**Background**

Film crews, make-up artists and event companies need a tall folding director's chair: an armchair with a slung fabric seat and back, and a footrest. The sitter's face should be level with a person standing in front of the chair. The chairs travel by van, are set up and packed away by one person, and stand in rows in front of mirrors. They are used indoors and on dry outdoor sets. About 2,000 a year are wanted, at a middle price. Buyers expect a well-finished piece of furniture, but also compare prices.

**Goals**

- Seat 680 to 850 mm above the floor, measured at its sides.
- Top of the footrest 170 to 220 mm above the floor.
- At least 400 mm clear between the arms.
- Folds sideways by hand, without tools.
- Seat and back fabric can be taken off for washing, without tools.

**Constraints**

- Open, the chair is at most 650 mm wide and 700 mm deep over everything.
- Mass at most 7.5 kg, so that one person can carry two.
- The seat carries 1,000 N in use and 1,500 N without damage.
- The footrest carries 1,000 N, with the chair occupied or held.
- Each armrest carries 500 N downward. The back carries 330 N from a leaning sitter.
- The chair must not be able to close under a sitter.
- The empty chair must not tip when 500 N presses straight down on the middle line of the footrest, anywhere along its length.
- It stands on ordinary flat floors.

Choice of materials, processes and suppliers is open.

---

**What the sling does to the frame**

A slung seat does more than carry weight: it pulls its two sides together. With 1,000 N on the seat, each side takes 500 N downward. If the fabric leaves the side at 28 degrees, the inward pull is 500/tan 28 = 940 N. A tauter seat at 10 degrees would pull with 2.8 kN, so I let the canvas hang about 60 mm below the rails.

I choose two crossed leg frames on one front-to-back pivot. Each has two legs, a seat rail on top and a stretcher near the floor. The pivot is 395 mm high, the legs lean 34 degrees from upright, and the rails' top is at 765 mm. The feet stand 509 mm apart, centre to centre, wider than the 468 mm between the seat's edges.

Could the sling and floor alone hold the frames open? About the pivot, the sling closes a frame with 940 × 0.366 = 344 N·m. The weight on the rail opens it with 500 × 0.234 = 117 N·m and the floor with 500 × 0.254 = 127 N·m. That leaves 100 N·m closing. Floor friction at 0.4 gives back only 79 N·m. So the chair needs braces, and they work in compression.

**A brace that locks under the sitter**

There is one brace at the front and one at the rear, 166 mm above the pivot. Together they carry 100/0.166 = 600 N, or 300 N each. Each is two 25 × 2.5 mm steel links with a knee. Opened, the knee goes 4.5 mm below the line of the end rivets, where the nose of each link lands on a lug of the other. Compression then presses the knee onto its stop, so the sitter's weight keeps it locked. Two disc springs on the knee rivet add friction, so that the empty chair's own weight doesn't release it. I estimate 35 N to lift a knee, still to be tested.

The knee is about 12 mm thick over its rivet and folds between the crossing legs. A 32 mm acetal spacer on each M8 pivot bolt keeps the legs about 17 mm apart there and gives them a broad face to turn on. The links turn on the journals of steel bushes, clear of the wood.

**Legs and timber**

The legs are 42 × 22 mm. Sitting puts 250 N on each foot, so 250 × 254 = 64 N·m at the pivot. Across the 19 mm of wood left between the spot faces, with the 8.2 mm hole taken out, that is 11.5 MPa. Floor friction at 0.4 can raise it to 19 MPa. The splay to front and rear adds at most 8 MPa.

Pine would save mass. But the back posts see about 31 MPa at their feet, as worked out below, and ordinary pine with knots leaves too little there. I use ash, which breaks near 100 MPa, for all the visible wood. The joints are 30 × 14 mm tenons in the seat rails, and 20 mm stretchers in sockets 17 mm deep.

**Arms that get out of the way**

The frames close by about 62 degrees, until the seat rails meet. Arms fixed to the rails would turn inward with them and cross. So each arm is a glued unit of base rail, post, spindle and armrest, hinged on the outer edge of its seat rail. Upright, it lands on the rail; for folding it swings out and hangs down. Its weight lies inside the hinge line, and leaning back pulls the posts inward, but a push outward can tip it.

That pull sizes the post, so I let the back band hang deep. It leaves the posts at 45 degrees, and 330 N gives 330/2/tan 45 = 165 N inward on each. At 290 mm above the 25 mm foot this makes 48 N·m, or 31 MPa. A band some 30 mm shallower, leaving at 35 degrees, would pull with 236 N and bring 45 MPa. The hinges hold the unit down with 165 × 329/41 = 1.3 kN. Each hinge leaf has two 5 mm screws, 36 mm apart; those in the base rail pass either side of the post or spindle.

The base rails are 458 mm apart, the narrowest place between the arms. The armrests widen outward only and set the overall width of 570 mm.

**Canvas without tacks**

Tacked canvas can't be washed. Instead each side of the seat has a sewn sleeve with a 6.35 mm beech dowel, which slides endwise into a groove in the seat rail. The groove's mouth is 4.5 mm, so the dowel cannot pull through, and the base rail covers it. Friction alone would let the seat creep along its grooves, even from under a sitter, so a 3 mm acetal plate on each end of the base rail closes the groove. Swinging the arm out by hand opens it. The plates hang 28 mm below the base rail, so they still cover the dowels' ends when an arm tips as far as the back band allows. The back band slips over the round tops of the posts and rests on a ledge.

**Standing on the footrest**

A board on one leg only would twist it with the load some 350 mm away, so it is held at both front legs. These lie in different planes, so the board is 64 mm deep at the left and 97 mm at the right. In mid-span, 1,000 N gives 71 N·m and 14 MPa in the 22 mm board.

The left end hangs on an M6 bolt. At the right, the middle of the tread is 65 mm ahead of the leg. With only the board's 11 mm below the screw to pry on, 1,000 N over the leg would pull with 5.9 kN. A cleat under the board, standing on a ledge of the leg, lengthens that arm to 29 mm and brings the pull to 2.2 kN. The right-hand fastener is a wing screw in a threaded insert, because a board held at both legs blocks folding. With the screw out, the board swings up on its bolt.

Tipping sets the board's depth and the splay. At its right end the tread's middle is 32 mm ahead of the line through the fronts of the feet, so the 77 N chair stays down until 77 × 247/32 ≈ 590 N. An 80 mm board would tip at about 470 N. The outer legs splay 6 degrees and the inner ones 7.5; at 6 degrees the inner front foot would stand 12 mm further back, and the limit would fall to about 430 N.

**Making 2,000 a year**

Legs, seat rails, armrests and footrest are routed from planed boards, with the grain along each piece and relieved corners in the mortises. Base rails are sawn, routed and bored in a jig. Posts are turned from 40 × 30 mm stock. Spindles, stretchers and dowels are cut from rod. All ash is stained and lacquered with the glue faces masked. The footrest's warning is to be printed on the stain, under the lacquer. The links are stamped, which limits the lug to a half-sheared 1.5 mm. Bushes and spacers are turned from bar, and the seat stops are cut from acetal sheet. The canvas is die-cut and sewn, with bought tape over its long edges. Hinges, screws, rivets, disc springs, bolts and the insert are bought.

**Putting it together**

The inner frame is glued first. Spacers, bushes and brace links go on next, while they can be reached. Then the outer legs, long stretcher and right seat rail close round them, and the outer brace rivets and pivot bolts follow. The seat slides into its grooves. The arm units are glued up separately, with their seat stops screwed on first and the spindle last, driven up through the base rail into the armrest, and then hinged on. The back band and the footrest finish the chair.

**Against the brief**

- Seat height: met, 765 mm against 680 to 850. Whether this brings the sitter's face level with a standing person's, with the canvas hanging 60 mm lower, has to be worked out from body sizes. Footrest: met, 195 mm against 170 to 220.
- Clear between arms: met, 458 mm against at least 400.
- Open size: met, 570 mm wide and 642 mm deep against 650 and 700.
- Mass: missed, 7.9 kg against 7.5. Ash throughout and the steel fittings cost this; I keep them for the joints' sake. The lightly stressed legs must shed this and any added parts' mass; their new width has to be worked out.
- Folding without tools: met, but it takes several steps: band off, catches open, arms out, wing screw out, board up, two knees lifted. The loose wing screw can be lost, leaving the footrest unsafe; a cord must tie it to its leg without winding up as the screw turns, and how is still to be worked out.
- Fabric off without tools: met, though the arms must be swung out before the seat slides off, and its dowels stay sewn in and get wet in the wash; whether the bare beech stands that time after time is to be tested. How hard a push the seat stops bear is to be tested. In the folded chair the arms are out and the grooves open, so only friction keeps the seat from slipping out on the way; a strap must hold it in.
- Seat, 1,000 and 1,500 N: at 42 mm width the legs see at most 1.5 × (19 + 8) ≈ 41 MPa under 1,500 N, and ash breaks near 100; to be worked out again for the slimmer legs, and tested. The braces' buckling under 450 N each has to be worked out too.
- Footrest, 1,000 N: to be tested, above all at the left end, which hangs on its bolt alone. With the load at the board's right end the wing screw's pull rises to 2.2 × 347/285 = 2.7 kN; the insert's hold against it has to be worked out.
- Armrests, 500 N: about 10 MPa in mid-span; to be tested. Their outer 7.5 mm lie outside the hinge line, so a push there tips the arm outward, by up to some 13 degrees, until the back band draws taut, and it may stay there. Each arm needs a catch opened by hand, its strength still to be worked out.
- Back, 330 N: to be tested. The slender post foot and its glued socket are the weak spot and may loosen over years of leaning. The 31 MPa there counts only the inward pull; the rearward 165 N on each post, which the armrest helps to carry, must be added. The rear hinge screws' hold under their share of the 1.3 kN is also still to be calculated.
- Not closing under a sitter: not met, since the braces lock only when both knees have been pressed home. Each needs, in place of its disc springs, a spring that drives it home, yet yields to a hand and lets the folded chair stay shut; its force has to be worked out.
- Tipping at 500 N: met, about 590 N at the worst end, or 570 N once the chair is down to 7.5 kg. A whole body's weight, or about 300 N on the front edge at the right end, still tips the empty chair, so it must be held while someone climbs up, and a warning on the tread, not in the model yet, must say so.
- Flat floors: the four soles are cut level at one height; rocking after gluing up is to be tested.
- Indoors and dry outdoor sets: the ash is lacquered and the steel zinc-plated; a canvas fast to light has to be specified.
- Middle price: not costed; this must be done before release.

**Open points**

Not yet in the model that follows, and all needed before release:
- for safety: springs that drive the knees home, arm catches, screw cord, tread warning
- for the mass limit: slimmer legs
- for transport: a strap that keeps the seat in

design.py (build123d, millimetres) builds the pieces and their assembly, and ends with product, the parts list, where each made piece names the folder of its shop programs.

FILE: design.py
"""Tall folding director's chair: two scissor frames of stained ash, locking braces, drop arms, canvas seat and back."""
from math import asin, atan2, cos, degrees, hypot, radians, sin, tan

from build123d import *


# Scissor frames. A station is a distance up a leg from the pivot, seen from the front.
SEAT_Z, PIVOT_Z = 765, 395
LEAN = 34  # of the legs from upright, sideways
SPLAY = {1: 6, -1: 7.5}
LEG_W, LEG_T, EASE = 42, 22, 2
OUTER_Y = 200  # middle of an outer leg at the pivot
FOOT_Z = 18  # centre of a foot's round end
RAIL_AT, BRACE_AT, STRETCHER_AT = 380, 200, -358  # stations
LEG_TENON = (28, 30, 14)  # long, wide, thick
GLUE, MORTISE_R, MORTISE_POKE, MORTISE_SPARE = 0.1, 3, 1, 1  # play, corner relief and spare depth of glued joints
STRETCHER_D, STRETCHER_IN = 20, 6  # its socket ends this far past the leg's middle
SPOT_PLAY, GRIP = 0.5, 19  # spot faces square to the pins, and the wood between them
WASHER_D, WASHER_T, PLAY = 18, 1.6, 0.2  # ISO 7093 M6
# An M8 bolt with a lock nut draws the crossing legs snug against a broad spacer, on which they bear and turn
PIVOT_D, PIVOT_L, PIVOT_WASHER_D = 8, 75, 16  # washers ISO 7089 M8
SPACER_D, SPACER_BORE, SPACER_L = 32, 8.5, 20.5  # the braces fold between the splayed legs
BUSH_HOLE, SPIGOT_SHORT = 10.2, 0.5  # a bush's spigot ends short of the washer, so that the rivet draws the leg against the collar
COLLAR_D, SHORT_COLLAR, LONG_COLLAR, BUSH_LEAD = 24, 5.2, 15.4, 0.5
RIVET_D, JOURNAL_D = 6, 8  # a link turns on its bush's journal, and the rivet is set on the journal's end

# Rails and hinges
RAIL_L, BASE_W, BASE_H, BASE_OUT = 420, 44, 40, 273
GROOVE_X = 234
MOUTH_W, MOUTH_H, GROOVE_W, LIP_R = 4.5, 6.5, 11, 2
HINGE_Y, HINGE_L, LEAF_W, LEAF_T, LEAF_R, KNUCKLE_R = 153, 50, 30, 2.5, 5, 4.5
SCREW_D, SCREW_PITCH, SCREW_OUT = 5, 36, 20
SHORT_SCREW, LONG_SCREW, PILOT_D, PILOT_SPARE = 25, 35, 3.5, 0.5  # short in the seat rails and through the seat stops, long in the base rails and the cleat
# A plate on each end of a base rail closes the seat's groove until the arm swings out; heights from the foot of the base rail
STOP_X, STOP_W, STOP_T, STOP_DROP, STOP_RISE, STOP_SCREWS, STOP_GAP = 243, 24, 3, 28, 36, (12, 28), 0.5

# Arm units. They stand upright seen from the front; heights on a post run along it from the top of the base rail.
POST_Y, RAKE, POST_W, POST_T, POST_D, POST_L = 157, 10, 40, 30, 28, 435
POST_FOOT_D, POST_IN, CONE_FOOT, CONE_TOP = 25, 35, 3, 178
LEDGE, LEDGE_D, LEDGE_BEVEL, TIP_R = 208, 40, 7, 6
NECK_AT, NECK_W, NECK_D = 400, 10, 25
SPINDLE_Y, SPINDLE_RAKE, SPINDLE_D, SPINDLE_IN = -157, 7, 22, 14
ARM_RISE, ARM_T, ARM_W, ARM_REAR_W = 155, 22, 52, 36  # rise: the armrest's middle over the base rail
ARM_NOSE_Y, ARM_NECK, ARM_FLARE, ARM_KINK_R, NOSE_R = -226, 15, 105, 40, 18
ARM_TENON = (20, 24, 10)

# Braces
LINK_W, LINK_T, LINK_NOSE, LINK_CHAMFER = 25, 2.5, 15, 9
KNEE_D, KNEE_OFFSET, KNEE_DROP = 7, 5, 4.5  # drop: how far past centre the knee locks
LUG_D, LUG_H, LUG_UP = 5, 1.5, 12
# Two disc springs DIN 2093 A14 in series clamp each knee with 730 N: it takes some 35 N to lift it or press it home
DISC_D, DISC_BORE, DISC_T, DISC_H, DISC_SQUEEZE = 14, 7.2, 0.8, 1.1, 0.2
KNEE_HEAD_D, KNEE_HEAD_H, KNEE_TAIL_D, KNEE_WASHER = 10.5, 2, 5, (15, 5.3, 1.2)  # the tail is set on a washer ISO 7093 M5

# Footrest. The middle of its tread lies 20 ahead of the front feet: the empty chair stays up under 600 N anywhere along it between the legs.
STEP_Z, STEP_T, STEP_LEFT, STEP_RIGHT, STEP_W = 184, 22, -170, 205, 64
STEP_JOG, STEP_JOG_R, STEP_CORNER_R, STEP_HEEL_R = (-20, 25), 15, 4, 12
BOLT_HOLE, BORE_D, BORE_DEPTH = 6.2, 15.5, 14  # it swings on an M6 connector bolt with a 15 mm head, drawn snug against the outer leg
STUB_ROOM = 32  # the flat on the outer leg reaches this far below the bolt
WING_HOLE, WING_L, INSERT_D, INSERT_L, INSERT_HOLE, INSERT_DEPTH = 7, 35, 10, 20, 8.5, 22  # an M6 wing screw draws its other end against the inner leg
CLEAT_L, CLEAT_W, CLEAT_T, CLEAT_FLAT, CLEAT_TOE, CLEAT_PITCH = 90, 60, 18, 32, 4, 40  # under that end a cleat stands on a ledge of the leg and props the overhang

CLOTH, SEAM, FOLD_R = 1, 20, 8  # the cut ends at the seams are overlocked
HEM, TAPE = 16, 0.4
BOUND = CLOTH + 2 * TAPE
PLY = BOUND + GLUE  # from one layer to the next
LIP_DROP, MOUTH_R = 2 * PLY, LIP_R + 1.5 * PLY  # room for two layers under the base rail
LIP_RUN, MOUTH_RUN, BEAD_FLARE, BEAD_FOLD = 7, 0.7, 45, 1.5  # the seat's way over the rail's lip and round its dowel
SEAT_L, SEAT_SLOPE, DOWEL_D, DOWEL_L = 410, 28, 6.35, 400  # the sleeves are stitched shut beyond the dowels' ends
BACK_H, BACK_SLOPE, SLEEVE_FLARE, BACK_DIP, BACK_SAG = 170, 45, 30, 24, 5


def sind(angle): return sin(radians(angle))
def cosd(angle): return cos(radians(angle))
def tand(angle): return tan(radians(angle))


LEG_PITCH = GRIP + SPACER_L
FOOT_AT, BOLT_AT = ((z - PIVOT_Z) / cosd(LEAN) for z in (FOOT_Z, STEP_Z))
ARM_X, BASE_TOP = BASE_OUT - BASE_W / 2, SEAT_Z + BASE_H
HINGE_X = BASE_OUT + KNUCKLE_R
HINGE_Z = PIVOT_Z + (HINGE_X * cosd(LEAN) - LEG_W / 2 - KNUCKLE_R) / sind(LEAN)
ARM_REAR = POST_Y + ARM_RISE * tand(RAKE) - POST_T / 2 / cosd(RAKE)
ARM_L = ARM_REAR - ARM_NOSE_Y
MORTISE_AT = ARM_RISE / cosd(RAKE) - POST_T / 2 * tand(RAKE)
SPINDLE_L = (ARM_RISE - ARM_T / 2) / cosd(SPINDLE_RAKE) + SPINDLE_IN
BRACE_X, BRACE_Z = BRACE_AT * sind(LEAN), PIVOT_Z + BRACE_AT * cosd(LEAN)
LINK_L = hypot(BRACE_X, KNEE_DROP)
LINK_TILT = degrees(asin(KNEE_OFFSET / LINK_L) - atan2(KNEE_DROP, BRACE_X))
KNEE = Vector((LINK_L**2 - KNEE_OFFSET**2) ** 0.5, -KNEE_OFFSET)
LUG = KNEE + Vector(-LINK_NOSE - LUG_D / 2, LUG_UP).rotate(Axis.Z, -2 * LINK_TILT)
SPIGOT_L, JOURNAL_L = GRIP - SPIGOT_SHORT, LINK_T + PLAY
RIVET_HOLE, SPIGOT_D, LINK_HOLE, KNEE_HOLE = RIVET_D + PLAY, BUSH_HOLE - GLUE, JOURNAL_D + PLAY, KNEE_D + PLAY / 2
KNEE_SHOULDER = 2 * (LINK_T + DISC_H - DISC_SQUEEZE)
RAIL_PILOT, BASE_PILOT, STEP_PILOT = (length + PILOT_SPARE for length in (SHORT_SCREW - LEAF_T, LONG_SCREW - LEAF_T, LONG_SCREW - CLEAT_T))
UP = (Align.CENTER, Align.CENTER, Align.MIN)
DOWN = (Align.CENTER, Align.CENTER, Align.MAX)

SPLAYED, RAKED = {side: Rot(0, angle, 0) for side, angle in SPLAY.items()}, Rot(0, RAKE, 0)  # the joints' axes in a leg and in an armrest
RAIL = Pos(0, 0, PIVOT_Z) * Rot(0, LEAN, 0) * Pos(0, 0, RAIL_AT)  # the right seat rail
POST = Pos(0, POST_Y, 0) * Rot(-RAKE, 0, 0)  # on a base rail
SPINDLE = Pos(0, SPINDLE_Y, 0) * Rot(SPINDLE_RAKE, 0, 0)
ARMREST = Pos(0, ARM_REAR, ARM_RISE) * Rot(0, 0, 90)
LEAF = Pos(HINGE_X, 0, HINGE_Z) * Rot(0, LEAN, 0) * Rot(180, 0, 0)  # on the right seat rail
FLAP = Pos(HINGE_X, 0, HINGE_Z)  # on the right base rail
LEAF_HOLES = [Pos(LEAF_T - KNUCKLE_R, y, SCREW_OUT) * Rot(0, 90, 0) for y in (-SCREW_PITCH / 2, SCREW_PITCH / 2)]
HINGES = [Pos(0, y, 0) for y in (-HINGE_Y, HINGE_Y)]


def leg_y(side, station):
    """From the chair's middle to a leg's. side: 1 the outer frame, which rises to the right; -1 the inner."""
    return OUTER_Y - LEG_PITCH * (side < 0) - station * tand(SPLAY[side])


def on_leg(side, end, station, inward=0):
    """A place on a leg, x up the leg and z toward the chair's middle. end: -1 front, 1 rear."""
    origin = (side * station * sind(LEAN), end * (leg_y(side, station) - inward), PIVOT_Z + station * cosd(LEAN))
    return Plane(origin, x_dir=(side * sind(LEAN), 0, cosd(LEAN)), z_dir=(0, -end, 0)).location


def in_leg(side, station, inward=0):
    return SPLAYED[side] * Pos(station, 0, station * tand(SPLAY[side]) + inward)


def half_turn(side):
    return Rot(0, 0, 90 - 90 * side)


def base_at(side):
    return Pos(side * ARM_X, 0, BASE_TOP)


def pilots(leaf):
    """The mouths of the pilot holes under both hinges."""
    return [hinge * leaf * hole * Pos(0, 0, -LEAF_T) for hinge in HINGES for hole in LEAF_HOLES]


RAIL_PILOTS = [RAIL.inverse() * p for p in pilots(LEAF)]
BASE_PILOTS = [base_at(1).inverse() * p for p in pilots(FLAP)]
STEP_Y = -leg_y(1, BOLT_AT) - GRIP / 2 - STEP_W  # the footrest's front edge
STEP_WIDE = STEP_W + leg_y(1, BOLT_AT) - leg_y(-1, BOLT_AT)  # at the inner leg
LEG_FLATS = {1: (0, STUB_ROOM), -1: (LEAN, STEP_T / 2 + CLEAT_T)}  # for the footrest on the front legs: slant of the ledge, and its distance from the hole


def rounded(corners):
    """A face from corners (x, y, radius)."""
    with BuildSketch(mode=Mode.PRIVATE) as face:
        Polygon(*[c[:2] for c in corners], align=None)
        for x, y, radius in corners:
            if radius:
                fillet(face.vertices().sort_by_distance((x, y, 0))[0], radius)
    return face.sketch


def mortise(tenon):
    """The room for a tenon, down from z = 0; the cutter runs into its corners."""
    length, width, thickness = tenon
    with BuildPart(mode=Mode.PRIVATE) as room:
        with BuildSketch():
            Rectangle(width, thickness)
            with GridLocations(width - 2 * (MORTISE_R - MORTISE_POKE), thickness - 2 * (MORTISE_R - MORTISE_POKE), 2, 2):
                Circle(MORTISE_R)
        extrude(amount=-length - MORTISE_SPARE)
    return room.part


def leg_holes(side, end):
    """Station and size of each hole through a leg."""
    return [(0, PIVOT_D + PLAY), (BRACE_AT, BUSH_HOLE)] + [(BOLT_AT, BOLT_HOLE if side > 0 else WING_HOLE)] * (end < 0)


def leg_spots(side, end, way):
    """Station and size of each spot face. way: 1 on the face toward the chair's middle, -1 on the other."""
    seats = [(0, SPACER_D), (BRACE_AT, COLLAR_D)] if way == side else [(0, PIVOT_WASHER_D), (BRACE_AT, WASHER_D)]
    return [(station, seat + SPOT_PLAY) for station, seat in seats + [(BOLT_AT, WASHER_D)] * (end < 0 < way)]


def make_leg(side, end):
    length, width, thickness = LEG_TENON
    with BuildPart() as leg:
        with BuildSketch(Plane.YZ):
            RectangleRounded(LEG_W, LEG_T, EASE)
        extrude(amount=RAIL_AT - FOOT_AT, both=True)
        with BuildSketch(Plane(SPLAYED[side])):
            with Locations((FOOT_AT, 0)):
                Circle(LEG_W / 2)
                Rectangle(RAIL_AT - FOOT_AT, LEG_W + 2 * EASE, align=(Align.MIN, Align.CENTER))
            with Locations(Pos(FOOT_AT, 0) * Rot(0, 0, side * end * LEAN) * Pos(-FOOT_Z, 0)):  # sole
                Rectangle(LEG_W, LEG_W, align=(Align.MAX, Align.CENTER), mode=Mode.SUBTRACT)
        extrude(amount=RAIL_AT, both=True, mode=Mode.INTERSECT)
        with Locations(in_leg(side, RAIL_AT)):
            Box(length, width - GLUE, thickness - GLUE, align=(Align.MIN, Align.CENTER, Align.CENTER))
        for way in (1, -1):
            for station, seat in leg_spots(side, end, way):
                with Locations(in_leg(side, station, way * GRIP / 2) * Rot(90 - 90 * way, 0, 0)):
                    Cylinder(seat / 2, LEG_T, align=UP, mode=Mode.SUBTRACT)
        for station, hole in leg_holes(side, end):
            with Locations(in_leg(side, station)):
                Hole(hole / 2, LEG_T)
        with Locations(in_leg(side, STRETCHER_AT, -STRETCHER_IN)):
            Cylinder(STRETCHER_D / 2, LEG_T, align=UP, mode=Mode.SUBTRACT)
        if end < 0:
            slant, drop = LEG_FLATS[side]
            with Locations(in_leg(side, BOLT_AT, -GRIP / 2) * Rot(0, 0, slant) * Pos(-drop, 0, 0)):
                Box(2 * LEG_W, 4 * LEG_W, LEG_T, align=(Align.MIN, Align.CENTER, Align.MAX), mode=Mode.SUBTRACT)
    return leg.part


def make_outer_front_leg(): return make_leg(1, -1)
def make_outer_rear_leg(): return make_leg(1, 1)
def make_inner_front_leg(): return make_leg(-1, -1)
def make_inner_rear_leg(): return make_leg(-1, 1)


def make_rod(diameter, length):
    with BuildPart() as rod:
        Cylinder(diameter / 2, length)
    return rod.part


def stretcher_length(side):
    return 2 * (leg_y(side, STRETCHER_AT) + STRETCHER_IN)


def make_long_stretcher(): return make_rod(STRETCHER_D - GLUE, stretcher_length(1))
def make_short_stretcher(): return make_rod(STRETCHER_D - GLUE, stretcher_length(-1))
def make_seat_dowel(): return make_rod(DOWEL_D, DOWEL_L)


def rail_section():
    """Corners of a seat rail's moulded section: x across the leg, y up the leg. The lip under the canvas is bevelled."""
    half, lip_z = LEG_W / 2, SEAT_Z - LIP_DROP
    lip_x = (lip_z - PIVOT_Z) * tand(LEAN) - half / cosd(LEAN)
    top = [(BASE_OUT, PIVOT_Z + (BASE_OUT - half / cosd(LEAN)) / tand(LEAN)), (BASE_OUT, SEAT_Z), (GROOVE_X + MOUTH_W / 2, SEAT_Z), (GROOVE_X + MOUTH_W / 2, lip_z),
           (lip_x + EASE, lip_z), (lip_x - EASE * sind(LEAN), lip_z - EASE * cosd(LEAN))]
    top = [(x * cosd(LEAN) - (z - PIVOT_Z) * sind(LEAN), x * sind(LEAN) + (z - PIVOT_Z) * cosd(LEAN) - RAIL_AT, 0) for x, z in top]
    return [(-half, 0, EASE), (half, 0, EASE), *top]


SHOULDER = MOUTH_H + (GROOVE_W - MOUTH_W) / 2  # depth at which the groove has its full width
GROOVE_SIDE = [(GROOVE_W / 2, -MOUTH_H - GROOVE_W, 0), (GROOVE_W / 2, -SHOULDER, 0), (MOUTH_W / 2, -MOUTH_H, 0)]
GROOVE = [*GROOVE_SIDE, (MOUTH_W / 2, 0, 0), (-GROOVE_W, 0, 0), (-GROOVE_W, -LIP_DROP, 0), (-MOUTH_W / 2, -LIP_DROP, LIP_R), *[(-x, z, r) for x, z, r in GROOVE_SIDE[::-1]]]


def make_seat_rail(side):
    with BuildPart() as rail:
        with BuildSketch(Plane.XZ):
            add(rounded(rail_section()))
        extrude(amount=RAIL_L / 2 - STOP_GAP, both=True)  # clear of the seat stops
        with BuildSketch(Plane(RAIL.inverse() * Pos(GROOVE_X, 0, SEAT_Z) * Rot(90, 0, 0))):
            add(rounded(GROOVE))
        extrude(amount=RAIL_L / 2, both=True, mode=Mode.SUBTRACT)
        with Locations(*[Pos(0, end * leg_y(side, RAIL_AT), 0) * Rot(180, 0, 0) for end in (-1, 1)]):
            add(mortise(LEG_TENON), mode=Mode.SUBTRACT)
        with Locations(*RAIL_PILOTS):
            Hole(PILOT_D / 2, RAIL_PILOT)
    return rail.part


def make_right_seat_rail(): return make_seat_rail(1)
def make_left_seat_rail(): return make_seat_rail(-1)


BASE_OUTLINE = [(x * BASE_W / 2, y * RAIL_L / 2, EASE + 1) for x, y in ((-1, -1), (1, -1), (1, 1), (-1, 1))]
STOPS = [Pos(STOP_X - ARM_X, end * RAIL_L / 2, -BASE_H) * half_turn(-end) * Rot(90, 0, 0) for end in (-1, 1)]  # on the right base rail
STOP_HOLES = [Pos(0, y, STOP_T) for y in STOP_SCREWS]


def make_base_rail(side):
    with BuildPart() as rail:
        extrude(rounded(BASE_OUTLINE), amount=-BASE_H)
        fillet(rail.edges().filter_by(Plane.XY), EASE)
        with Locations(POST):
            Hole(POST_FOOT_D / 2, POST_IN)
        with Locations(SPINDLE):  # right through: the spindle is driven in from below
            Hole(SPINDLE_D / 2, 2 * BASE_H)
        with Locations(*[half_turn(side) * p for p in BASE_PILOTS]):
            Hole(PILOT_D / 2, BASE_PILOT)
        with Locations(*[half_turn(side) * stop * hole * Pos(0, 0, -STOP_T) for stop in STOPS for hole in STOP_HOLES]):
            Hole(PILOT_D / 2, SHORT_SCREW - STOP_T + PILOT_SPARE)
    return rail.part


def make_right_base_rail(): return make_base_rail(1)
def make_left_base_rail(): return make_base_rail(-1)


def make_seat_stop():
    with BuildPart() as stop:
        with BuildSketch():
            with Locations((0, (STOP_RISE - STOP_DROP) / 2)):
                RectangleRounded(STOP_W, STOP_RISE + STOP_DROP, EASE)
        extrude(amount=STOP_T)
        with Locations(*STOP_HOLES):
            CounterSinkHole(SCREW_D / 2 + PLAY, SCREW_D, STOP_T, 90)
    return stop.part


POST_SWING = hypot(POST_W, POST_T) + 1


def make_back_post():
    foot, radius = (POST_FOOT_D - GLUE) / 2, POST_D / 2
    with BuildPart() as post:
        with BuildSketch(Plane.XZ):
            add(rounded([(0, -POST_IN, 0), (foot - 1, -POST_IN, 0), (foot, 1 - POST_IN, 0), (foot, CONE_FOOT, 0), (POST_SWING / 2, CONE_TOP, 0),
                         (POST_SWING / 2, LEDGE - LEDGE_BEVEL, 0), (LEDGE_D / 2, LEDGE, 0), (radius, LEDGE, 0), (radius, POST_L, TIP_R), (0, POST_L, 0)]))
            with Locations((NECK_D / 2, NECK_AT)):
                RectangleRounded(NECK_W, NECK_W, EASE, align=(Align.MIN, Align.CENTER), mode=Mode.SUBTRACT)
        revolve(axis=Axis.Z)
        Box(POST_W, POST_T, 3 * POST_L, mode=Mode.INTERSECT)
        with Locations(Pos(0, -POST_T / 2, MORTISE_AT) * Rot(90, 0, 0)):
            add(mortise(ARM_TENON), mode=Mode.SUBTRACT)
    return post.part


def make_arm_spindle():
    with BuildPart() as spindle:
        with Locations((0, 0, SPINDLE_L)):
            Cylinder((SPINDLE_D - GLUE) / 2, SPINDLE_L + 2 * BASE_H, align=DOWN)
        split(bisect_by=Plane(Rot(-SPINDLE_RAKE, 0, 0) * Pos(0, 0, -BASE_H)))
    return spindle.part


ARM_SOCKET = ARMREST.inverse() * SPINDLE * Pos(0, 0, SPINDLE_L) * Rot(180, 0, 0)  # its floor


def arm_outline(side):
    """An armrest from above, x toward the post, with the wood for the tenon; it widens outward."""
    inner, outer, rear = side * ARM_REAR_W / 2, side * (ARM_REAR_W / 2 - ARM_W), ARM_TENON[0] + 2 * EASE
    corners = [(-ARM_L, outer, EASE + 1), (-ARM_FLARE, outer, ARM_KINK_R), (-ARM_NECK, -inner, ARM_KINK_R), (rear, -inner, EASE + 1), (rear, inner, EASE + 1), (-ARM_L, inner, EASE + 1)]
    return corners[::side]


def make_armrest(side):
    length, width, thickness = ARM_TENON
    half, bevel = ARM_T / 2 + 1, (ARM_T / 2 + 1) * tand(RAKE)
    with BuildPart() as arm:
        extrude(rounded(arm_outline(side)), amount=ARM_T / 2, both=True)
        fillet(arm.edges().filter_by(Plane.XY), EASE)
        with BuildSketch(Plane.XZ):
            add(rounded([(-ARM_L, -half, 0), (-bevel, -half, 0), (ARM_T / 2 * tand(RAKE), ARM_T / 2, 0), (-ARM_L, ARM_T / 2, NOSE_R)]))
        extrude(amount=ARM_W, both=True, mode=Mode.INTERSECT)
        with Locations(RAKED):
            Box(length, width - GLUE, thickness - GLUE, align=(Align.MIN, Align.CENTER, Align.CENTER))
        with Locations(ARM_SOCKET):
            Cylinder(SPINDLE_D / 2, ARM_T, align=UP, mode=Mode.SUBTRACT)
    return arm.part


def make_right_armrest(): return make_armrest(1)
def make_left_armrest(): return make_armrest(-1)

STEP_OUTLINE = [(STEP_LEFT, 0, STEP_CORNER_R), (STEP_RIGHT, 0, STEP_CORNER_R), (STEP_RIGHT, STEP_WIDE, STEP_HEEL_R),
                (STEP_JOG[1], STEP_WIDE, STEP_JOG_R), (STEP_JOG[0], STEP_W, STEP_JOG_R), (STEP_LEFT, STEP_W, STEP_CORNER_R)]
BOLT_X = BOLT_AT * sind(LEAN)
INSERT = Pos(-BOLT_X, STEP_WIDE, 0) * Rot(-90, 0, 0)  # on the footrest
CLEAT = Pos(-BOLT_X, STEP_WIDE, -STEP_T / 2)
CLEAT_SECTION = [(0, 0), (-CLEAT_W, 0), (-CLEAT_W, -CLEAT_TOE), (-CLEAT_FLAT, -CLEAT_T), (0, -CLEAT_T)]
CLEAT_HOLES = [Pos(x, -CLEAT_FLAT / 2, -CLEAT_T) * Rot(180, 0, 0) for x in (-CLEAT_PITCH / 2, CLEAT_PITCH / 2)]
CLEAT_HOLE, STEP_PILOTS = SCREW_D + 2 * PLAY, [CLEAT * hole * Pos(0, 0, -CLEAT_T) for hole in CLEAT_HOLES]


def make_footrest():
    with BuildPart() as board:
        extrude(rounded(STEP_OUTLINE), amount=STEP_T / 2, both=True)
        fillet(board.edges().filter_by(Plane.XY), EASE)
        with Locations(Pos(BOLT_X, 0, 0) * Rot(90, 0, 0)):
            CounterBoreHole(BOLT_HOLE / 2, BORE_D / 2, BORE_DEPTH, STEP_W)
        with Locations(INSERT):
            Hole(INSERT_HOLE / 2, INSERT_DEPTH)
        with Locations(*STEP_PILOTS):
            Hole(PILOT_D / 2, STEP_PILOT)
    return board.part


def make_footrest_cleat():
    with BuildPart() as cleat:
        with BuildSketch(Plane.YZ):
            Polygon(*CLEAT_SECTION, align=None)
        extrude(amount=CLEAT_L / 2, both=True)
        with Locations(*CLEAT_HOLES):
            CounterSinkHole(CLEAT_HOLE / 2, SCREW_D, CLEAT_T, 90)
    return cleat.part


LINK_END = KNEE.X + LINK_NOSE
LINK_OUTLINE = [(LINK_END - LINK_CHAMFER, -LINK_W / 2, EASE), (LINK_END, LINK_CHAMFER - LINK_W / 2, EASE), (LINK_END, LINK_W / 2, EASE)]

def make_link(hand):
    """Half a brace. Its half-sheared lug stops the nose of the other half just past centre."""
    with BuildPart() as link:
        with BuildSketch():
            add(rounded([(0, -LINK_W / 2, 0), *LINK_OUTLINE, (0, LINK_W / 2, 0)]))
            Circle(LINK_W / 2)
            Circle(LINK_HOLE / 2, mode=Mode.SUBTRACT)
            with Locations(KNEE):
                Circle(KNEE_HOLE / 2, mode=Mode.SUBTRACT)
        extrude(amount=LINK_T / 2, both=True)
        with Locations(LUG):
            Cylinder(LUG_D / 2, LINK_T, mode=Mode.SUBTRACT)
        with Locations(LUG + (0, 0, hand * LUG_H)):
            Cylinder(LUG_D / 2, LINK_T)
    return link.part


def make_front_link(): return make_link(1)
def make_rear_link(): return make_link(-1)


def make_turned(*corners):
    with BuildPart() as part:
        with BuildSketch(Plane.XZ):
            Polygon(*corners, align=None)
        revolve(axis=Axis.Z)
    return part.part


def make_ring(outside, bore, length):
    return make_turned((bore / 2, 0), (outside / 2, 0), (outside / 2, length), (bore / 2, length))


def make_bush(collar):
    """A spigot in the leg, a collar on the leg's spot face, and a journal a little longer than the link is thick."""
    bore, spigot, journal, top = RIVET_HOLE / 2, SPIGOT_D / 2, JOURNAL_D / 2, collar + JOURNAL_L
    return make_turned((bore, -SPIGOT_L), (spigot - BUSH_LEAD, -SPIGOT_L), (spigot, BUSH_LEAD - SPIGOT_L), (spigot, 0), (COLLAR_D / 2, 0), (COLLAR_D / 2, collar),
                       (journal, collar), (journal, top), (bore, top))


def make_long_bush(): return make_bush(LONG_COLLAR)
def make_short_bush(): return make_bush(SHORT_COLLAR)
def make_pivot_spacer(): return make_ring(SPACER_D, SPACER_BORE, SPACER_L)


# A canvas is described from its middle to one end, as runs: (length,) straight, or (radius, degrees to the left).
def trace(runs):
    """The start of each run and the end of the last, as (point, heading)."""
    point, heading = Vector(), 0
    yield point, heading
    for size, *turn in runs:
        turn = sum(turn)
        point += Vector(2 * size * sind(abs(turn) / 2) if turn else size, 0).rotate(Axis.Z, heading + turn / 2)
        heading += turn
        yield point, heading


def sleeve(core, flare, fold):
    """Runs that open by flare degrees, go round a core and close again; the tail after them is stitched down."""
    loop = (core + PLY) / 2
    flank = (loop * cosd(flare) - PLY / 2 - fold * (1 - cosd(flare))) / sind(flare)
    return [(fold, flare), (flank,), (loop, -180 - 2 * flare), (flank,), (fold, flare)]


def core_centre(runs):
    return next(point + Vector(0, -run[0]).rotate(Axis.Z, heading) for run, (point, heading) in zip(runs, trace(runs)) if run[-1] < -180)


def slung(slope, rest, core_x):
    """The middle arc that brings the sleeve to core_x, and the runs after it."""
    return [((core_x - core_centre([(0, slope), *rest]).X) / sind(abs(slope)), slope), *rest]


SEAT_RUNS = slung(SEAT_SLOPE, [(SEAM,), (FOLD_R, -SEAT_SLOPE), (LIP_RUN,), (MOUTH_R, -90), (MOUTH_RUN,), *sleeve(DOWEL_D, BEAD_FLARE, BEAD_FOLD),
                               (MOUTH_RUN,), (MOUTH_R - PLY, 90), (LIP_RUN,), (FOLD_R - PLY, SEAT_SLOPE), (SEAM,)], GROOVE_X)
BACK_RUNS = slung(-BACK_SLOPE, [(HEM,), *sleeve(POST_D, SLEEVE_FLARE, FOLD_R), (HEM,)], ARM_X)
BACK_BAND = [(0, BACK_SAG), (BACK_H, BACK_DIP)]


def cloth_section(runs, thickness):
    marks = list(trace(runs))
    faces = [[point + Vector(0, side).rotate(Axis.Z, heading) for point, heading in marks] for side in (-thickness / 2, thickness / 2)]
    with BuildSketch(mode=Mode.PRIVATE) as section:
        with BuildLine():
            for points in faces:
                for run, start, end, (_, heading) in zip(runs, points, points[1:], marks):
                    TangentArc(start, end, tangent=(cosd(heading), sind(heading))) if run[1:] else Line(start, end)
            Line(faces[0][-1], faces[1][-1])
            mirror(about=Plane.YZ)
        make_face()
    return section.sketch


def make_seat_canvas():
    with BuildPart() as seat:
        extrude(cloth_section(SEAT_RUNS, CLOTH), amount=SEAT_L / 2, both=True)
    return seat.part


def make_band(edges, thickness):
    """Cloth of the back between two edges (height, sag) that hang from seam to seam."""
    seam = BACK_RUNS[0][0] * sind(BACK_SLOPE)
    with BuildPart(mode=Mode.PRIVATE) as band:
        extrude(Pos(0, 0, -BACK_H) * cloth_section(BACK_RUNS, thickness), amount=3 * BACK_H, dir=(0, 0, 1))
        with BuildSketch(Plane.XZ):
            with BuildLine():
                for height, sag in edges:
                    ThreePointArc((-seam, height), (0, height - sag), (seam, height))
                for x in (-seam, seam):
                    Polyline((x, edges[0][0]), (2 * x, edges[0][0]), (2 * x, edges[1][0]), (x, edges[1][0]))
            make_face()
        extrude(amount=BACK_H, both=True, mode=Mode.INTERSECT)
    return band.part


def make_back_canvas(): return make_band(BACK_BAND, CLOTH)


# Bought parts
def make_seat_binding():
    with BuildPart() as tape:
        extrude(cloth_section(SEAT_RUNS, BOUND), amount=HEM + TAPE, dir=(0, 0, 1))
        extrude(cloth_section(SEAT_RUNS, CLOTH), amount=HEM, dir=(0, 0, 1), mode=Mode.SUBTRACT)
    return tape.part


def make_back_binding(edge, way):
    """Over an edge (height, sag) of the back; way: 1 the top, -1 the bottom."""
    height, sag = edge
    with BuildPart() as tape:
        add(make_band([(height - way * HEM, sag), (height + way * TAPE, sag)], BOUND))
        add(make_band([(height - way * 2 * HEM, sag), edge], CLOTH), mode=Mode.SUBTRACT)
    return tape.part


def make_hinge_half(knuckles):
    """One leaf of a butt hinge with the given fifths of the knuckle; the leaf that has the end ones holds the pin."""
    pitch = HINGE_L / 5
    with BuildPart() as leaf:
        with BuildSketch(Plane.YZ.offset(-KNUCKLE_R)):
            add(rounded([(-HINGE_L / 2, KNUCKLE_R + PLAY, 0), (HINGE_L / 2, KNUCKLE_R + PLAY, 0), (HINGE_L / 2, LEAF_W, LEAF_R), (-HINGE_L / 2, LEAF_W, LEAF_R)]))
        extrude(amount=LEAF_T)
        with Locations(*[Pos(0, k * pitch, 0) * Rot(90, 0, 0) for k in knuckles]):
            Cylinder(KNUCKLE_R, pitch - PLAY)
            with Locations((-KNUCKLE_R, 0, 0)):
                Box(LEAF_T, 2 * KNUCKLE_R, pitch - PLAY, align=(Align.MIN, Align.MIN, Align.CENTER))
        if 0 in knuckles:
            Cylinder(KNUCKLE_R - LEAF_T - PLAY / 4, HINGE_L, rotation=(90, 0, 0))
        else:
            Cylinder(KNUCKLE_R - LEAF_T, HINGE_L, rotation=(90, 0, 0), mode=Mode.SUBTRACT)
        with Locations(*LEAF_HOLES):
            CounterSinkHole(SCREW_D / 2 + PLAY, SCREW_D, LEAF_T, 90)
    return leaf.part


def make_rivet(d, grip):
    with BuildPart() as rivet:
        with BuildSketch(Plane.XZ):
            with BuildLine():
                Polyline((0.875 * d, 0), (d / 2, 0), (d / 2, -grip), (0.875 * d, -grip))
                TangentArc((0, 0.6 * d), (0.875 * d, 0), tangent=(1, 0))
                TangentArc((0, -grip - 0.6 * d), (0.875 * d, -grip), tangent=(1, 0))
                Line((0, 0.6 * d), (0, -grip - 0.6 * d))
            make_face()
        revolve(axis=Axis.Z)
    return rivet.part


def make_knee_rivet():
    """As set: its shoulder passes both links and the springs, and fixes how far these are squeezed."""
    head, shoulder, tail, end = KNEE_HEAD_D / 2, KNEE_D / 2, KNEE_TAIL_D / 2, -KNEE_SHOULDER - KNEE_WASHER[2]
    with BuildPart() as rivet:
        with BuildSketch(Plane.XZ):
            with BuildLine():
                TangentArc((0, KNEE_HEAD_H), (head, 0), tangent=(1, 0))
                Polyline((head, 0), (shoulder, 0), (shoulder, -KNEE_SHOULDER), (tail, -KNEE_SHOULDER), (tail, end), (1.5 * tail, end))
                TangentArc((0, end - KNEE_HEAD_H), (1.5 * tail, end), tangent=(1, 0))
                Line((0, KNEE_HEAD_H), (0, end - KNEE_HEAD_H))
            make_face()
        revolve(axis=Axis.Z)
    return rivet.part


def make_wood_screw(length):
    with BuildPart() as screw:
        add(make_turned((0, -length), (SCREW_D / 2, 1.2 * SCREW_D - length), (SCREW_D / 2, -SCREW_D / 2), (SCREW_D, 0), (0, 0)))
        with Locations(Rot(0, 0, 0), Rot(0, 0, 90)):  # cross recess
            Box(SCREW_D, SCREW_D / 5, SCREW_D / 2.5, align=DOWN, mode=Mode.SUBTRACT)
    return screw.part


def make_wing_screw(d, length, boss_d, span, height, wing_t):
    with BuildPart() as screw:
        add(make_turned((0, -length), (d / 2, -length), (d / 2, 0), (boss_d / 2, 0), (0.4 * boss_d, d), (0, d)))
        with BuildSketch(Plane.XZ):
            add(rounded([(0, d / 3, 0), (boss_d / 2, d / 3, 0), (span / 2, 0.6 * height, d / 2), (0.4 * span, height, d / 2), (d / 2, d, 0), (0, d, 0)]))
            mirror(about=Plane.YZ)
        extrude(amount=wing_t / 2, both=True)
    return screw.part


def make_bolt(d, length, head_d, head_h, crown_d, key):
    with BuildPart() as bolt:
        add(make_turned((0, -length), (d / 2, -length), (d / 2, 0), (head_d / 2, 0), (head_d / 2, head_h / 3), (crown_d / 2, head_h), (0, head_h)))
        with BuildSketch(Plane.XY.offset(head_h)):
            RegularPolygon(key / 2, 6, major_radius=False)
        extrude(amount=-head_h / 2, mode=Mode.SUBTRACT)
    return bolt.part


def make_nut(d, flats, height):
    with BuildPart() as nut:
        with BuildSketch():
            RegularPolygon(flats / 2, 6, major_radius=False)
        extrude(amount=0.75 * height)
        Cylinder(0.47 * flats, height, align=UP)
        Hole(d / 2)
    return nut.part


if __name__ == "__main__":
    SIDES, ENDS, FLIP = (1, -1), (-1, 1), Rot(180, 0, 0)
    post, spindle, dowel, seat_binding = make_back_post(), make_arm_spindle(), make_seat_dowel(), make_seat_binding()
    front_link, rear_link, leaf, flap = make_front_link(), make_rear_link(), make_hinge_half((-2, 0, 2)), make_hinge_half((-1, 1))
    short_bush, long_bush, pivot_spacer, seat_stop = make_short_bush(), make_long_bush(), make_pivot_spacer(), make_seat_stop()
    short_grip, long_grip = (round(WASHER_T + GRIP + collar + JOURNAL_L, 1) for collar in (SHORT_COLLAR, LONG_COLLAR))
    short_rivet, long_rivet, knee_rivet, knee_washer = make_rivet(RIVET_D, short_grip), make_rivet(RIVET_D, long_grip), make_knee_rivet(), make_ring(*KNEE_WASHER)
    knee_spring = make_turned((DISC_BORE / 2, DISC_H - DISC_T), (DISC_D / 2, 0), (DISC_D / 2, DISC_T), (DISC_BORE / 2, DISC_H))  # at its free height
    pivot_bolt, pivot_nut, pivot_washer = make_bolt(PIVOT_D, PIVOT_L, 13, 3, 11, 5), make_nut(PIVOT_D, 13, 9.2), make_ring(PIVOT_WASHER_D, 8.4, WASHER_T)
    washer, short_screw, long_screw = make_ring(WASHER_D, 6.4, WASHER_T), make_wood_screw(SHORT_SCREW), make_wood_screw(LONG_SCREW)

    def leg_at(side, end):
        return on_leg(side, end, 0) * SPLAYED[side].inverse()

    def link_at(side, end):
        y = on_leg(side, end, BRACE_AT, side * (GRIP / 2 + (LONG_COLLAR if side > 0 else SHORT_COLLAR) + JOURNAL_L / 2)).position.Y
        return Pos(side * BRACE_X, y, BRACE_Z) * half_turn(-side) * Rot(90, 0, 0) * Rot(0, 0, LINK_TILT)

    def outside(side, end, station, off=0):
        """On a leg's spot face that looks away from the other leg, z out of the wood."""
        return on_leg(side, end, station) * Rot(90 + 90 * side, 0, 0) * Pos(0, 0, GRIP / 2 + off)

    def between(side, end, station):
        return outside(side, end, station, -GRIP) * FLIP

    knees = [link_at(-1, end) * Pos(KNEE) * Rot(90 + 90 * end, 0, 0) * Pos(0, 0, 1.5 * LINK_T) for end in ENDS]
    spring_seats = [Pos(0, 0, DISC_SQUEEZE - 2 * LINK_T) * FLIP, Pos(0, 0, -KNEE_SHOULDER - DISC_SQUEEZE)]
    flaps = [half_turn(side) * hinge * FLAP for side in SIDES for hinge in HINGES]
    leaves = [half_turn(side) * hinge * LEAF for side in SIDES for hinge in HINGES]
    stops = [base_at(side) * half_turn(side) * stop for side in SIDES for stop in STOPS]
    seat_at = Pos(0, 0, SEAT_Z - PLY / 2 - [*trace(SEAT_RUNS)][3][0].Y) * Rot(90, 0, 0)
    back_at = Pos(0, 0, BASE_TOP) * POST * Pos(0, -core_centre(BACK_RUNS).Y, LEDGE + TAPE)
    bead, step_at, wing_at = core_centre(SEAT_RUNS), Pos(0, STEP_Y, STEP_Z), outside(-1, -1, BOLT_AT, WASHER_T)

    assembly = Compound(children=[
        leg_at(1, -1) * make_outer_front_leg(),  # Outer front leg-1
        leg_at(1, 1) * make_outer_rear_leg(),  # Outer rear leg-1
        leg_at(-1, -1) * make_inner_front_leg(),  # Inner front leg-1
        leg_at(-1, 1) * make_inner_rear_leg(),  # Inner rear leg-1
        on_leg(1, -1, STRETCHER_AT, leg_y(1, STRETCHER_AT)) * make_long_stretcher(),  # Long stretcher-1
        on_leg(-1, -1, STRETCHER_AT, leg_y(-1, STRETCHER_AT)) * make_short_stretcher(),  # Short stretcher-1
        RAIL * make_right_seat_rail(),  # Right seat rail-1
        half_turn(-1) * RAIL * make_left_seat_rail(),  # Left seat rail-1
        base_at(1) * make_right_base_rail(),  # Right base rail-1
        base_at(-1) * make_left_base_rail(),  # Left base rail-1
        *[base_at(side) * POST * post for side in SIDES],  # Back post
        *[base_at(side) * SPINDLE * spindle for side in SIDES],  # Arm spindle
        base_at(1) * ARMREST * make_right_armrest(),  # Right armrest-1
        base_at(-1) * ARMREST * make_left_armrest(),  # Left armrest-1
        *[place * leaf for place in leaves],  # Hinge leaf
        *[place * flap for place in flaps],  # Hinge flap
        *[place * hole * short_screw for place in leaves for hole in LEAF_HOLES],  # Short screw
        *[place * hole * long_screw for place in flaps for hole in LEAF_HOLES],  # Long screw
        *[place * seat_stop for place in stops],  # Seat stop
        *[place * hole * short_screw for place in stops for hole in STOP_HOLES],  # Short screw
        *[link_at(side, -1) * front_link for side in SIDES],  # Front link
        *[link_at(side, 1) * rear_link for side in SIDES],  # Rear link
        *[place * knee_rivet for place in knees],  # Knee rivet
        *[place * seat * knee_spring for place in knees for seat in spring_seats],  # Knee spring
        *[place * Pos(0, 0, -KNEE_SHOULDER) * FLIP * knee_washer for place in knees],  # Knee washer
        *[between(1, end, BRACE_AT) * long_bush for end in ENDS],  # Long bush
        *[between(-1, end, BRACE_AT) * short_bush for end in ENDS],  # Short bush
        *[between(1, end, 0) * pivot_spacer for end in ENDS],  # Pivot spacer
        *[outside(side, end, BRACE_AT) * washer for side in SIDES for end in ENDS],  # Washer
        *[outside(side, end, 0) * pivot_washer for side in SIDES for end in ENDS],  # Pivot washer
        *[outside(1, end, BRACE_AT, WASHER_T) * long_rivet for end in ENDS],  # Long rivet
        *[outside(-1, end, BRACE_AT, WASHER_T) * short_rivet for end in ENDS],  # Short rivet
        *[outside(-end, end, 0, WASHER_T) * pivot_bolt for end in ENDS],  # Pivot bolt
        *[outside(end, end, 0, WASHER_T) * pivot_nut for end in ENDS],  # Pivot nut
        step_at * make_footrest(),  # Footrest-1
        step_at * CLEAT * make_footrest_cleat(),  # Footrest cleat-1
        *[step_at * CLEAT * hole * long_screw for hole in CLEAT_HOLES],  # Long screw
        step_at * INSERT * Pos(0, 0, -PLAY) * FLIP * make_ring(INSERT_D, 6, INSERT_L),  # Footrest insert-1
        outside(1, -1, BOLT_AT, STEP_W - BORE_DEPTH) * make_bolt(6, 80, 15, 2.5, 13, 4),  # Footrest bolt-1
        between(1, -1, BOLT_AT) * washer,  # Washer-5
        between(1, -1, BOLT_AT) * Pos(0, 0, WASHER_T) * make_nut(6, 10, 7),  # Lock nut-1
        outside(-1, -1, BOLT_AT) * washer,  # Washer-6
        wing_at * make_wing_screw(6, WING_L, 13, 33, 17, 2.5),  # Wing screw-1
        seat_at * make_seat_canvas(),  # Seat canvas-1
        *[seat_at * Rot(0, turn, 0) * Pos(0, 0, SEAT_L / 2 - HEM) * seat_binding for turn in (0, 180)],  # Seat binding
        *[seat_at * Pos(side * bead.X, bead.Y) * dowel for side in SIDES],  # Seat dowel
        back_at * make_back_canvas(),  # Back canvas-1
        back_at * make_back_binding(BACK_BAND[1], 1),  # Top binding-1
        back_at * make_back_binding(BACK_BAND[0], -1),  # Bottom binding-1
    ])

    def copies(name, *numbers):
        return [f"{name}-{n}" for n in numbers]

    def made(names, material, finish):
        return {name: {"folder": name.lower().replace(" ", "_"), "material": material, "finish": finish} for name in names}

    def steel(name, material, *threads):
        return {"bought": name, "material": material, "finish": "zinc steel", "threads": threads}

    def thread(male, d, pitch, start, end):
        return {"male": male, "d": d, "pitch": pitch, "from": [0, 0, start], "to": [0, 0, end]}

    def connector(d, length, head):
        return steel(f"furniture connector bolt M{d}x{length}, head {head}", "bolt steel 23MnB4", thread(True, d, {6: 1, 8: 1.25}[d], 22 - length, -length))

    def put(names, way, travel):
        return {"put": names, "from": way, "travel": travel}

    X, Y, Z = Vector(1, 0, 0), Vector(0, 1, 0), Vector(0, 0, 1)
    up_post, up_spindle = Z.rotate(Axis.X, -RAKE), Z.rotate(Axis.X, SPINDLE_RAKE)
    up_leg = {side: Z.rotate(Axis.Y, side * LEAN) for side in SIDES}
    ARMS = [(1, "Right", 1), (-1, "Left", 2)]  # side, name, number of its copies
    HINGE = {"bought": "steel butt hinge 50 x 60 x 2.5", "material": "steel DC01", "finish": "zinc steel"}
    STAIN, CANVAS = "#8c4a18", "#38363c fabric"
    BINDING = {"bought": f"cotton twill binding tape, {2 * HEM + 2} wide, by the metre", "material": "fabric", "finish": CANVAS}
    UNSCREWED = {"wing screw": 2 * WING_L * 360}  # taken right out
    ARM_SWING = {1: 212, -1: 209}  # until the arm unit lies against a leg
    FOLDED = 117.5  # until the seat rails meet
    CLEARED = {**UNSCREWED, "footrest": -40, "right arm": 200, "left arm": 200}

    product = {
        "name": "Tall folding director's chair",
        "yearly": 2000,

        "pieces": {
            **made(["Outer front leg", "Outer rear leg", "Inner front leg", "Inner rear leg", "Long stretcher", "Short stretcher", "Right seat rail", "Left seat rail",
                    "Right base rail", "Left base rail", "Back post", "Arm spindle", "Right armrest", "Left armrest", "Footrest", "Footrest cleat"], "ash", f"{STAIN} ash"),
            **made(["Seat dowel"], "beech", "beech"),
            **made(["Seat canvas", "Back canvas"], "fabric", CANVAS),
            **made(["Front link", "Rear link"], "structural steel S355", "zinc steel"),
            **made(["Long bush", "Short bush"], "free-cutting steel 11SMnPb30", "zinc steel"),
            **made(["Pivot spacer", "Seat stop"], "acetal (POM)", "black plastic"),
            "Seat binding": BINDING, "Top binding": BINDING, "Bottom binding": BINDING,
            "Hinge leaf": HINGE, "Hinge flap": HINGE, "Short screw": {"bought": f"WOOD {SCREW_D}x{SHORT_SCREW}"}, "Long screw": {"bought": f"WOOD {SCREW_D}x{LONG_SCREW}"},
            "Long rivet": {"bought": f"RIVET {RIVET_D}x{long_grip}"}, "Short rivet": {"bought": f"RIVET {RIVET_D}x{short_grip}"},  # named by their grip as set
            "Knee rivet": {**steel(f"shoulder rivet {KNEE_D} x {KNEE_SHOULDER:g}, tail {KNEE_TAIL_D} x 6", "cold-heading steel C10C"), "set": True},
            "Knee spring": {**steel("disc spring DIN 2093 A14, 14 x 7.2 x 0.8", "spring steel"), "flexible": True},
            "Knee washer": steel("large washer ISO 7093 M5", "mild steel S235"), "Washer": steel("large washer ISO 7093 M6", "mild steel S235"),
            "Pivot bolt": connector(PIVOT_D, PIVOT_L, 13), "Pivot washer": {"bought": f"ISO7089 M{PIVOT_D}"}, "Pivot nut": {"bought": f"ISO7040 M{PIVOT_D}"},
            "Footrest bolt": connector(6, 80, 15), "Lock nut": {"bought": "ISO7040 M6"},
            "Wing screw": steel(f"wing screw DIN 316 M6x{WING_L}", "cold-heading steel C10C", thread(True, 6, 1, 0, -WING_L)),
            "Footrest insert": steel(f"screw-in insert for wood M6x{INSERT_L}", "free-cutting steel 11SMnPb30", thread(True, INSERT_D, -2.5, 0, INSERT_L), thread(False, 6, 1, 0, INSERT_L)),
        },

        "bodies": {
            "front pivot": ["Pivot bolt-1", "Pivot nut-1", *copies("Pivot washer", 1, 3)],
            "outer frame": ["Outer front leg-1", "Outer rear leg-1", "Long stretcher-1", "Right seat rail-1", *copies("Hinge leaf", 1, 2), *copies("Short screw", 1, 2, 3, 4),
                            *copies("Long bush", 1, 2), *copies("Long rivet", 1, 2), *copies("Washer", 1, 2, 5), *copies("Pivot spacer", 1, 2),
                            "Pivot bolt-2", "Pivot nut-2", *copies("Pivot washer", 2, 4), "Footrest bolt-1", "Lock nut-1"],
            "inner frame": ["Inner front leg-1", "Inner rear leg-1", "Short stretcher-1", "Left seat rail-1", *copies("Hinge leaf", 3, 4),
                            *copies("Short screw", 5, 6, 7, 8), *copies("Short bush", 1, 2), *copies("Short rivet", 1, 2), *copies("Washer", 3, 4)],
            **{f"{name.lower()} arm": [f"{name} base rail-1", f"{name} armrest-1", f"Back post-{n}", f"Arm spindle-{n}", *copies("Hinge flap", 2 * n - 1, 2 * n),
                                       *copies("Long screw", *range(4 * n - 3, 4 * n + 1)), *copies("Seat stop", 2 * n - 1, 2 * n),
                                       *copies("Short screw", *range(4 * n + 5, 4 * n + 9))] for _, name, n in ARMS},
            "right links": ["Front link-1", "Rear link-1", *copies("Knee rivet", 1, 2), *copies("Knee spring", 1, 2, 3, 4), *copies("Knee washer", 1, 2)],
            "left links": ["Front link-2", "Rear link-2"],
            "footrest": ["Footrest-1", "Footrest cleat-1", "Footrest insert-1", *copies("Long screw", 9, 10)],
            "wing screw": ["Wing screw-1", "Washer-6"],
            "back": ["Back canvas-1", "Top binding-1", "Bottom binding-1"],
            "seat": ["Seat canvas-1", *copies("Seat binding", 1, 2), *copies("Seat dowel", 1, 2)],
        },
        "joins": [
            *[[f"{frame} {end} leg-1", other, "glue"] for frame, others in (("Outer", ("Right seat rail-1", "Long stretcher-1")), ("Inner", ("Left seat rail-1", "Short stretcher-1")))
              for end in ("front", "rear") for other in others],
            *[[upright, f"{name} {beam}-1", "glue"] for _, name, n in ARMS for upright in (f"Back post-{n}", f"Arm spindle-{n}") for beam in ("base rail", "armrest")],
            ["Footrest cleat-1", "Footrest-1", "glue"],
            *[[tape, part, "sew"] for tape in copies("Seat binding", 1, 2) for part in ("Seat canvas-1", *copies("Seat dowel", 1, 2))],
            *[[tape, "Back canvas-1", "sew"] for tape in ("Top binding-1", "Bottom binding-1")],
        ],
        "joints": [
            # Both frames turn on the pivot bolts. The floor holds this joint, and a hand only while the chair is lifted to fold
            {"name": "upright", "type": "hinge", "on": "front pivot", "moves": "outer frame", "at": [0, 0, PIVOT_Z], "axis": Y, "lifted": True, "holds_by": "hand"},
            # The back sits on the posts of both arm units
            {"name": "back", "type": "slide", "on": "outer frame", "moves": "back", "at": back_at.position, "axis": up_post, "range": [0, 250], "loose": True},
            # The seat lies in the grooves of both frames; it may as well stay in and fold with them
            {"name": "seat", "type": "slide", "on": "outer frame", "moves": "seat", "at": [GROOVE_X, 0, SEAT_Z], "axis": -Y, "range": [0, RAIL_L + 40], "loose": True,
             "after": {"right arm": 200, "left arm": 200}},  # the seat stops swing out with the arms
            {"name": "wing screw", "type": "screw", "on": "footrest", "moves": "wing screw", "at": wing_at.position, "axis": Y, "pitch": 1, "range": [0, UNSCREWED["wing screw"]], "comes_out": True},
            {"name": "footrest", "type": "hinge", "on": "outer frame", "moves": "footrest", "at": [BOLT_X, STEP_Y, STEP_Z], "axis": Y, "range": [-43, 0],
             "holds_by": ["Footrest-1", "Outer front leg-1"], "after": UNSCREWED},
            {"name": "braces", "type": "hinge", "on": "outer frame", "moves": "right links", "at": link_at(1, -1).position, "axis": Y, "range": [0, FOLDED],
             "holds_by": ["Knee spring-1", "Front link-2"], "after": CLEARED, "lifted": True},
            {"name": "knees", "type": "hinge", "on": "right links", "moves": "left links", "at": knees[0].position, "axis": Y},
            {"name": "fold", "type": "hinge", "on": "outer frame", "moves": "inner frame", "at": [0, 0, PIVOT_Z], "axis": Y},
            *[{"name": f"{name.lower()} arm", "type": "hinge", "on": "outer frame" if side > 0 else "inner frame", "moves": f"{name.lower()} arm",
               "at": [side * HINGE_X, 0, HINGE_Z], "axis": side * Y, "range": [0, ARM_SWING[side]], "holds_by": "hand"} for side, name, _ in ARMS],
        ],
        "loops": [{"between": ["left links", "inner frame"], "at": link_at(-1, -1).position, "axis": Y}],
        "stops": [
            {"joint": "footrest", "at": 0, "between": ["Footrest cleat-1", "Inner front leg-1"]},
            {"joint": "braces", "at": FOLDED, "between": ["Right seat rail-1", "Left seat rail-1"]},
            {"joint": "braces", "at": 0, "between": ["Front link-1", "Front link-2"]},
            *[{"joint": f"{name.lower()} arm", "at": 0, "between": [f"{name} base rail-1", f"{name} seat rail-1"]} for _, name, _ in ARMS],
        ],
        "order": [
            {"put": ["Inner front leg-1"]}, put(["Short stretcher-1"], Y, 30), put(["Inner rear leg-1"], Y, 30), put(["Left seat rail-1"], up_leg[-1], 40),
            *[step for way, name, n in ((-Y, "Front", 1), (Y, "Rear", 2)) for step in (
                put([f"Short bush-{n}", f"Pivot spacer-{n}"], way, 30), put([f"Washer-{n + 2}", f"Pivot washer-{n + 2}"], -way, 30),
                put([f"{name} link-2"], way, 30), put([f"Short rivet-{n}"], way, 50), put([f"{name} link-1"], way, 30),
                *[put([part], -way, 20) for part in (*copies("Knee spring", 2 * n - 1, 2 * n), f"Knee washer-{n}")], put([f"Knee rivet-{n}"], way, 30), put([f"Long bush-{n}"], way, 30))],
            put(["Outer rear leg-1"], Y, 30), put(["Long stretcher-1"], -Y, 30), put(["Outer front leg-1"], -Y, 30), put(["Right seat rail-1"], up_leg[1], 40),
            put(["Washer-1", "Pivot washer-1"], -Y, 30), put(["Washer-2", "Pivot washer-2"], Y, 30), put(["Long rivet-1"], -Y, 60), put(["Long rivet-2"], Y, 60),
            put(copies("Pivot bolt", 1, 2), -Y, 90), put(copies("Pivot nut", 1, 2), Y, 20),
            # Bindings and dowels are sewn in while the canvas lies flat, before its sleeves are closed
            {"group": "seat", "steps": [{"put": ["Seat canvas-1"]}, put(["Seat binding-1"], -Y, 30), put(["Seat binding-2"], Y, 30), put(copies("Seat dowel", 1, 2), -Y, RAIL_L)]},
            put(["@seat"], -Y, RAIL_L + 20),
            *[step for side, name, n in ARMS for step in (
                {"group": f"{name} arm", "steps": [{"put": [f"{name} base rail-1"]},
                                                   *[put(parts, way * side * Y, 30) for way, k in ((-1, 2 * n - 1), (1, 2 * n))
                                                     for parts in (copies("Seat stop", k), copies("Short screw", 2 * k + 7, 2 * k + 8))], put([f"Back post-{n}"], up_post, 40), put([f"{name} armrest-1"], -Y.rotate(Axis.X, -RAKE), 30),
                                                   put([f"Arm spindle-{n}"], -up_spindle, 210)]},
                put([f"@{name} arm"], Z, 30),
                *[put([f"Hinge leaf-{k}", f"Hinge flap-{k}"], side * X, 30) for k in (2 * n - 1, 2 * n)],
                put(copies("Short screw", *range(4 * n - 3, 4 * n + 1)), (side * X).rotate(Axis.Y, side * LEAN), 30),
                put(copies("Long screw", *range(4 * n - 3, 4 * n + 1)), side * X, 30))],
            {"group": "back", "steps": [{"put": ["Back canvas-1"]}, put(["Top binding-1"], up_post, 60), put(["Bottom binding-1"], -up_post, 60)]}, put(["@back"], up_post, 250),
            {"group": "footrest", "steps": [{"put": ["Footrest-1"]}, put(["Footrest insert-1"], Y, 30), put(["Footrest cleat-1"], -Z, 20), put(copies("Long screw", 9, 10), -Z, 40)]},
            put(["@footrest"], -Y, 40), put(["Footrest bolt-1"], -Y, 110), put(copies("Washer", 5, 6), Y, 20), put(["Lock nut-1"], Y, 20), put(["Wing screw-1"], Y, 40),
        ],
        "show": [
            {"move": {"back": 250, **UNSCREWED}, "seconds": 1}, {"move": {"right arm": 200, "left arm": 200, "footrest": -40}, "seconds": 1},
            {"move": {"seat": 460}, "seconds": 1},
            {"move": {"braces": 110, "upright": -28}, "seconds": 1.2}, {"move": {"braces": 0, "upright": 0}, "seconds": 1.2},
            {"move": {"seat": 0}, "seconds": 1},
            {"move": {"right arm": 0, "left arm": 0, "footrest": 0}, "seconds": 1}, {"move": {"back": 0, "wing screw": 0}, "seconds": 1},
        ],
        "carries": [{"on": ["Seat canvas-1"], "newtons": 1000}, {"on": ["Footrest-1"], "newtons": 600}],
        "spec": {"size": [570, 642, 1235], "grams": 7900, "loads": [{"on": "Footrest-1", "newtons": 1000, "way": -Z}, {"on": "Right armrest-1", "newtons": 500, "way": -Z},
                                                                  {"on": "Back canvas-1", "newtons": 330, "way": Y}]},
    }
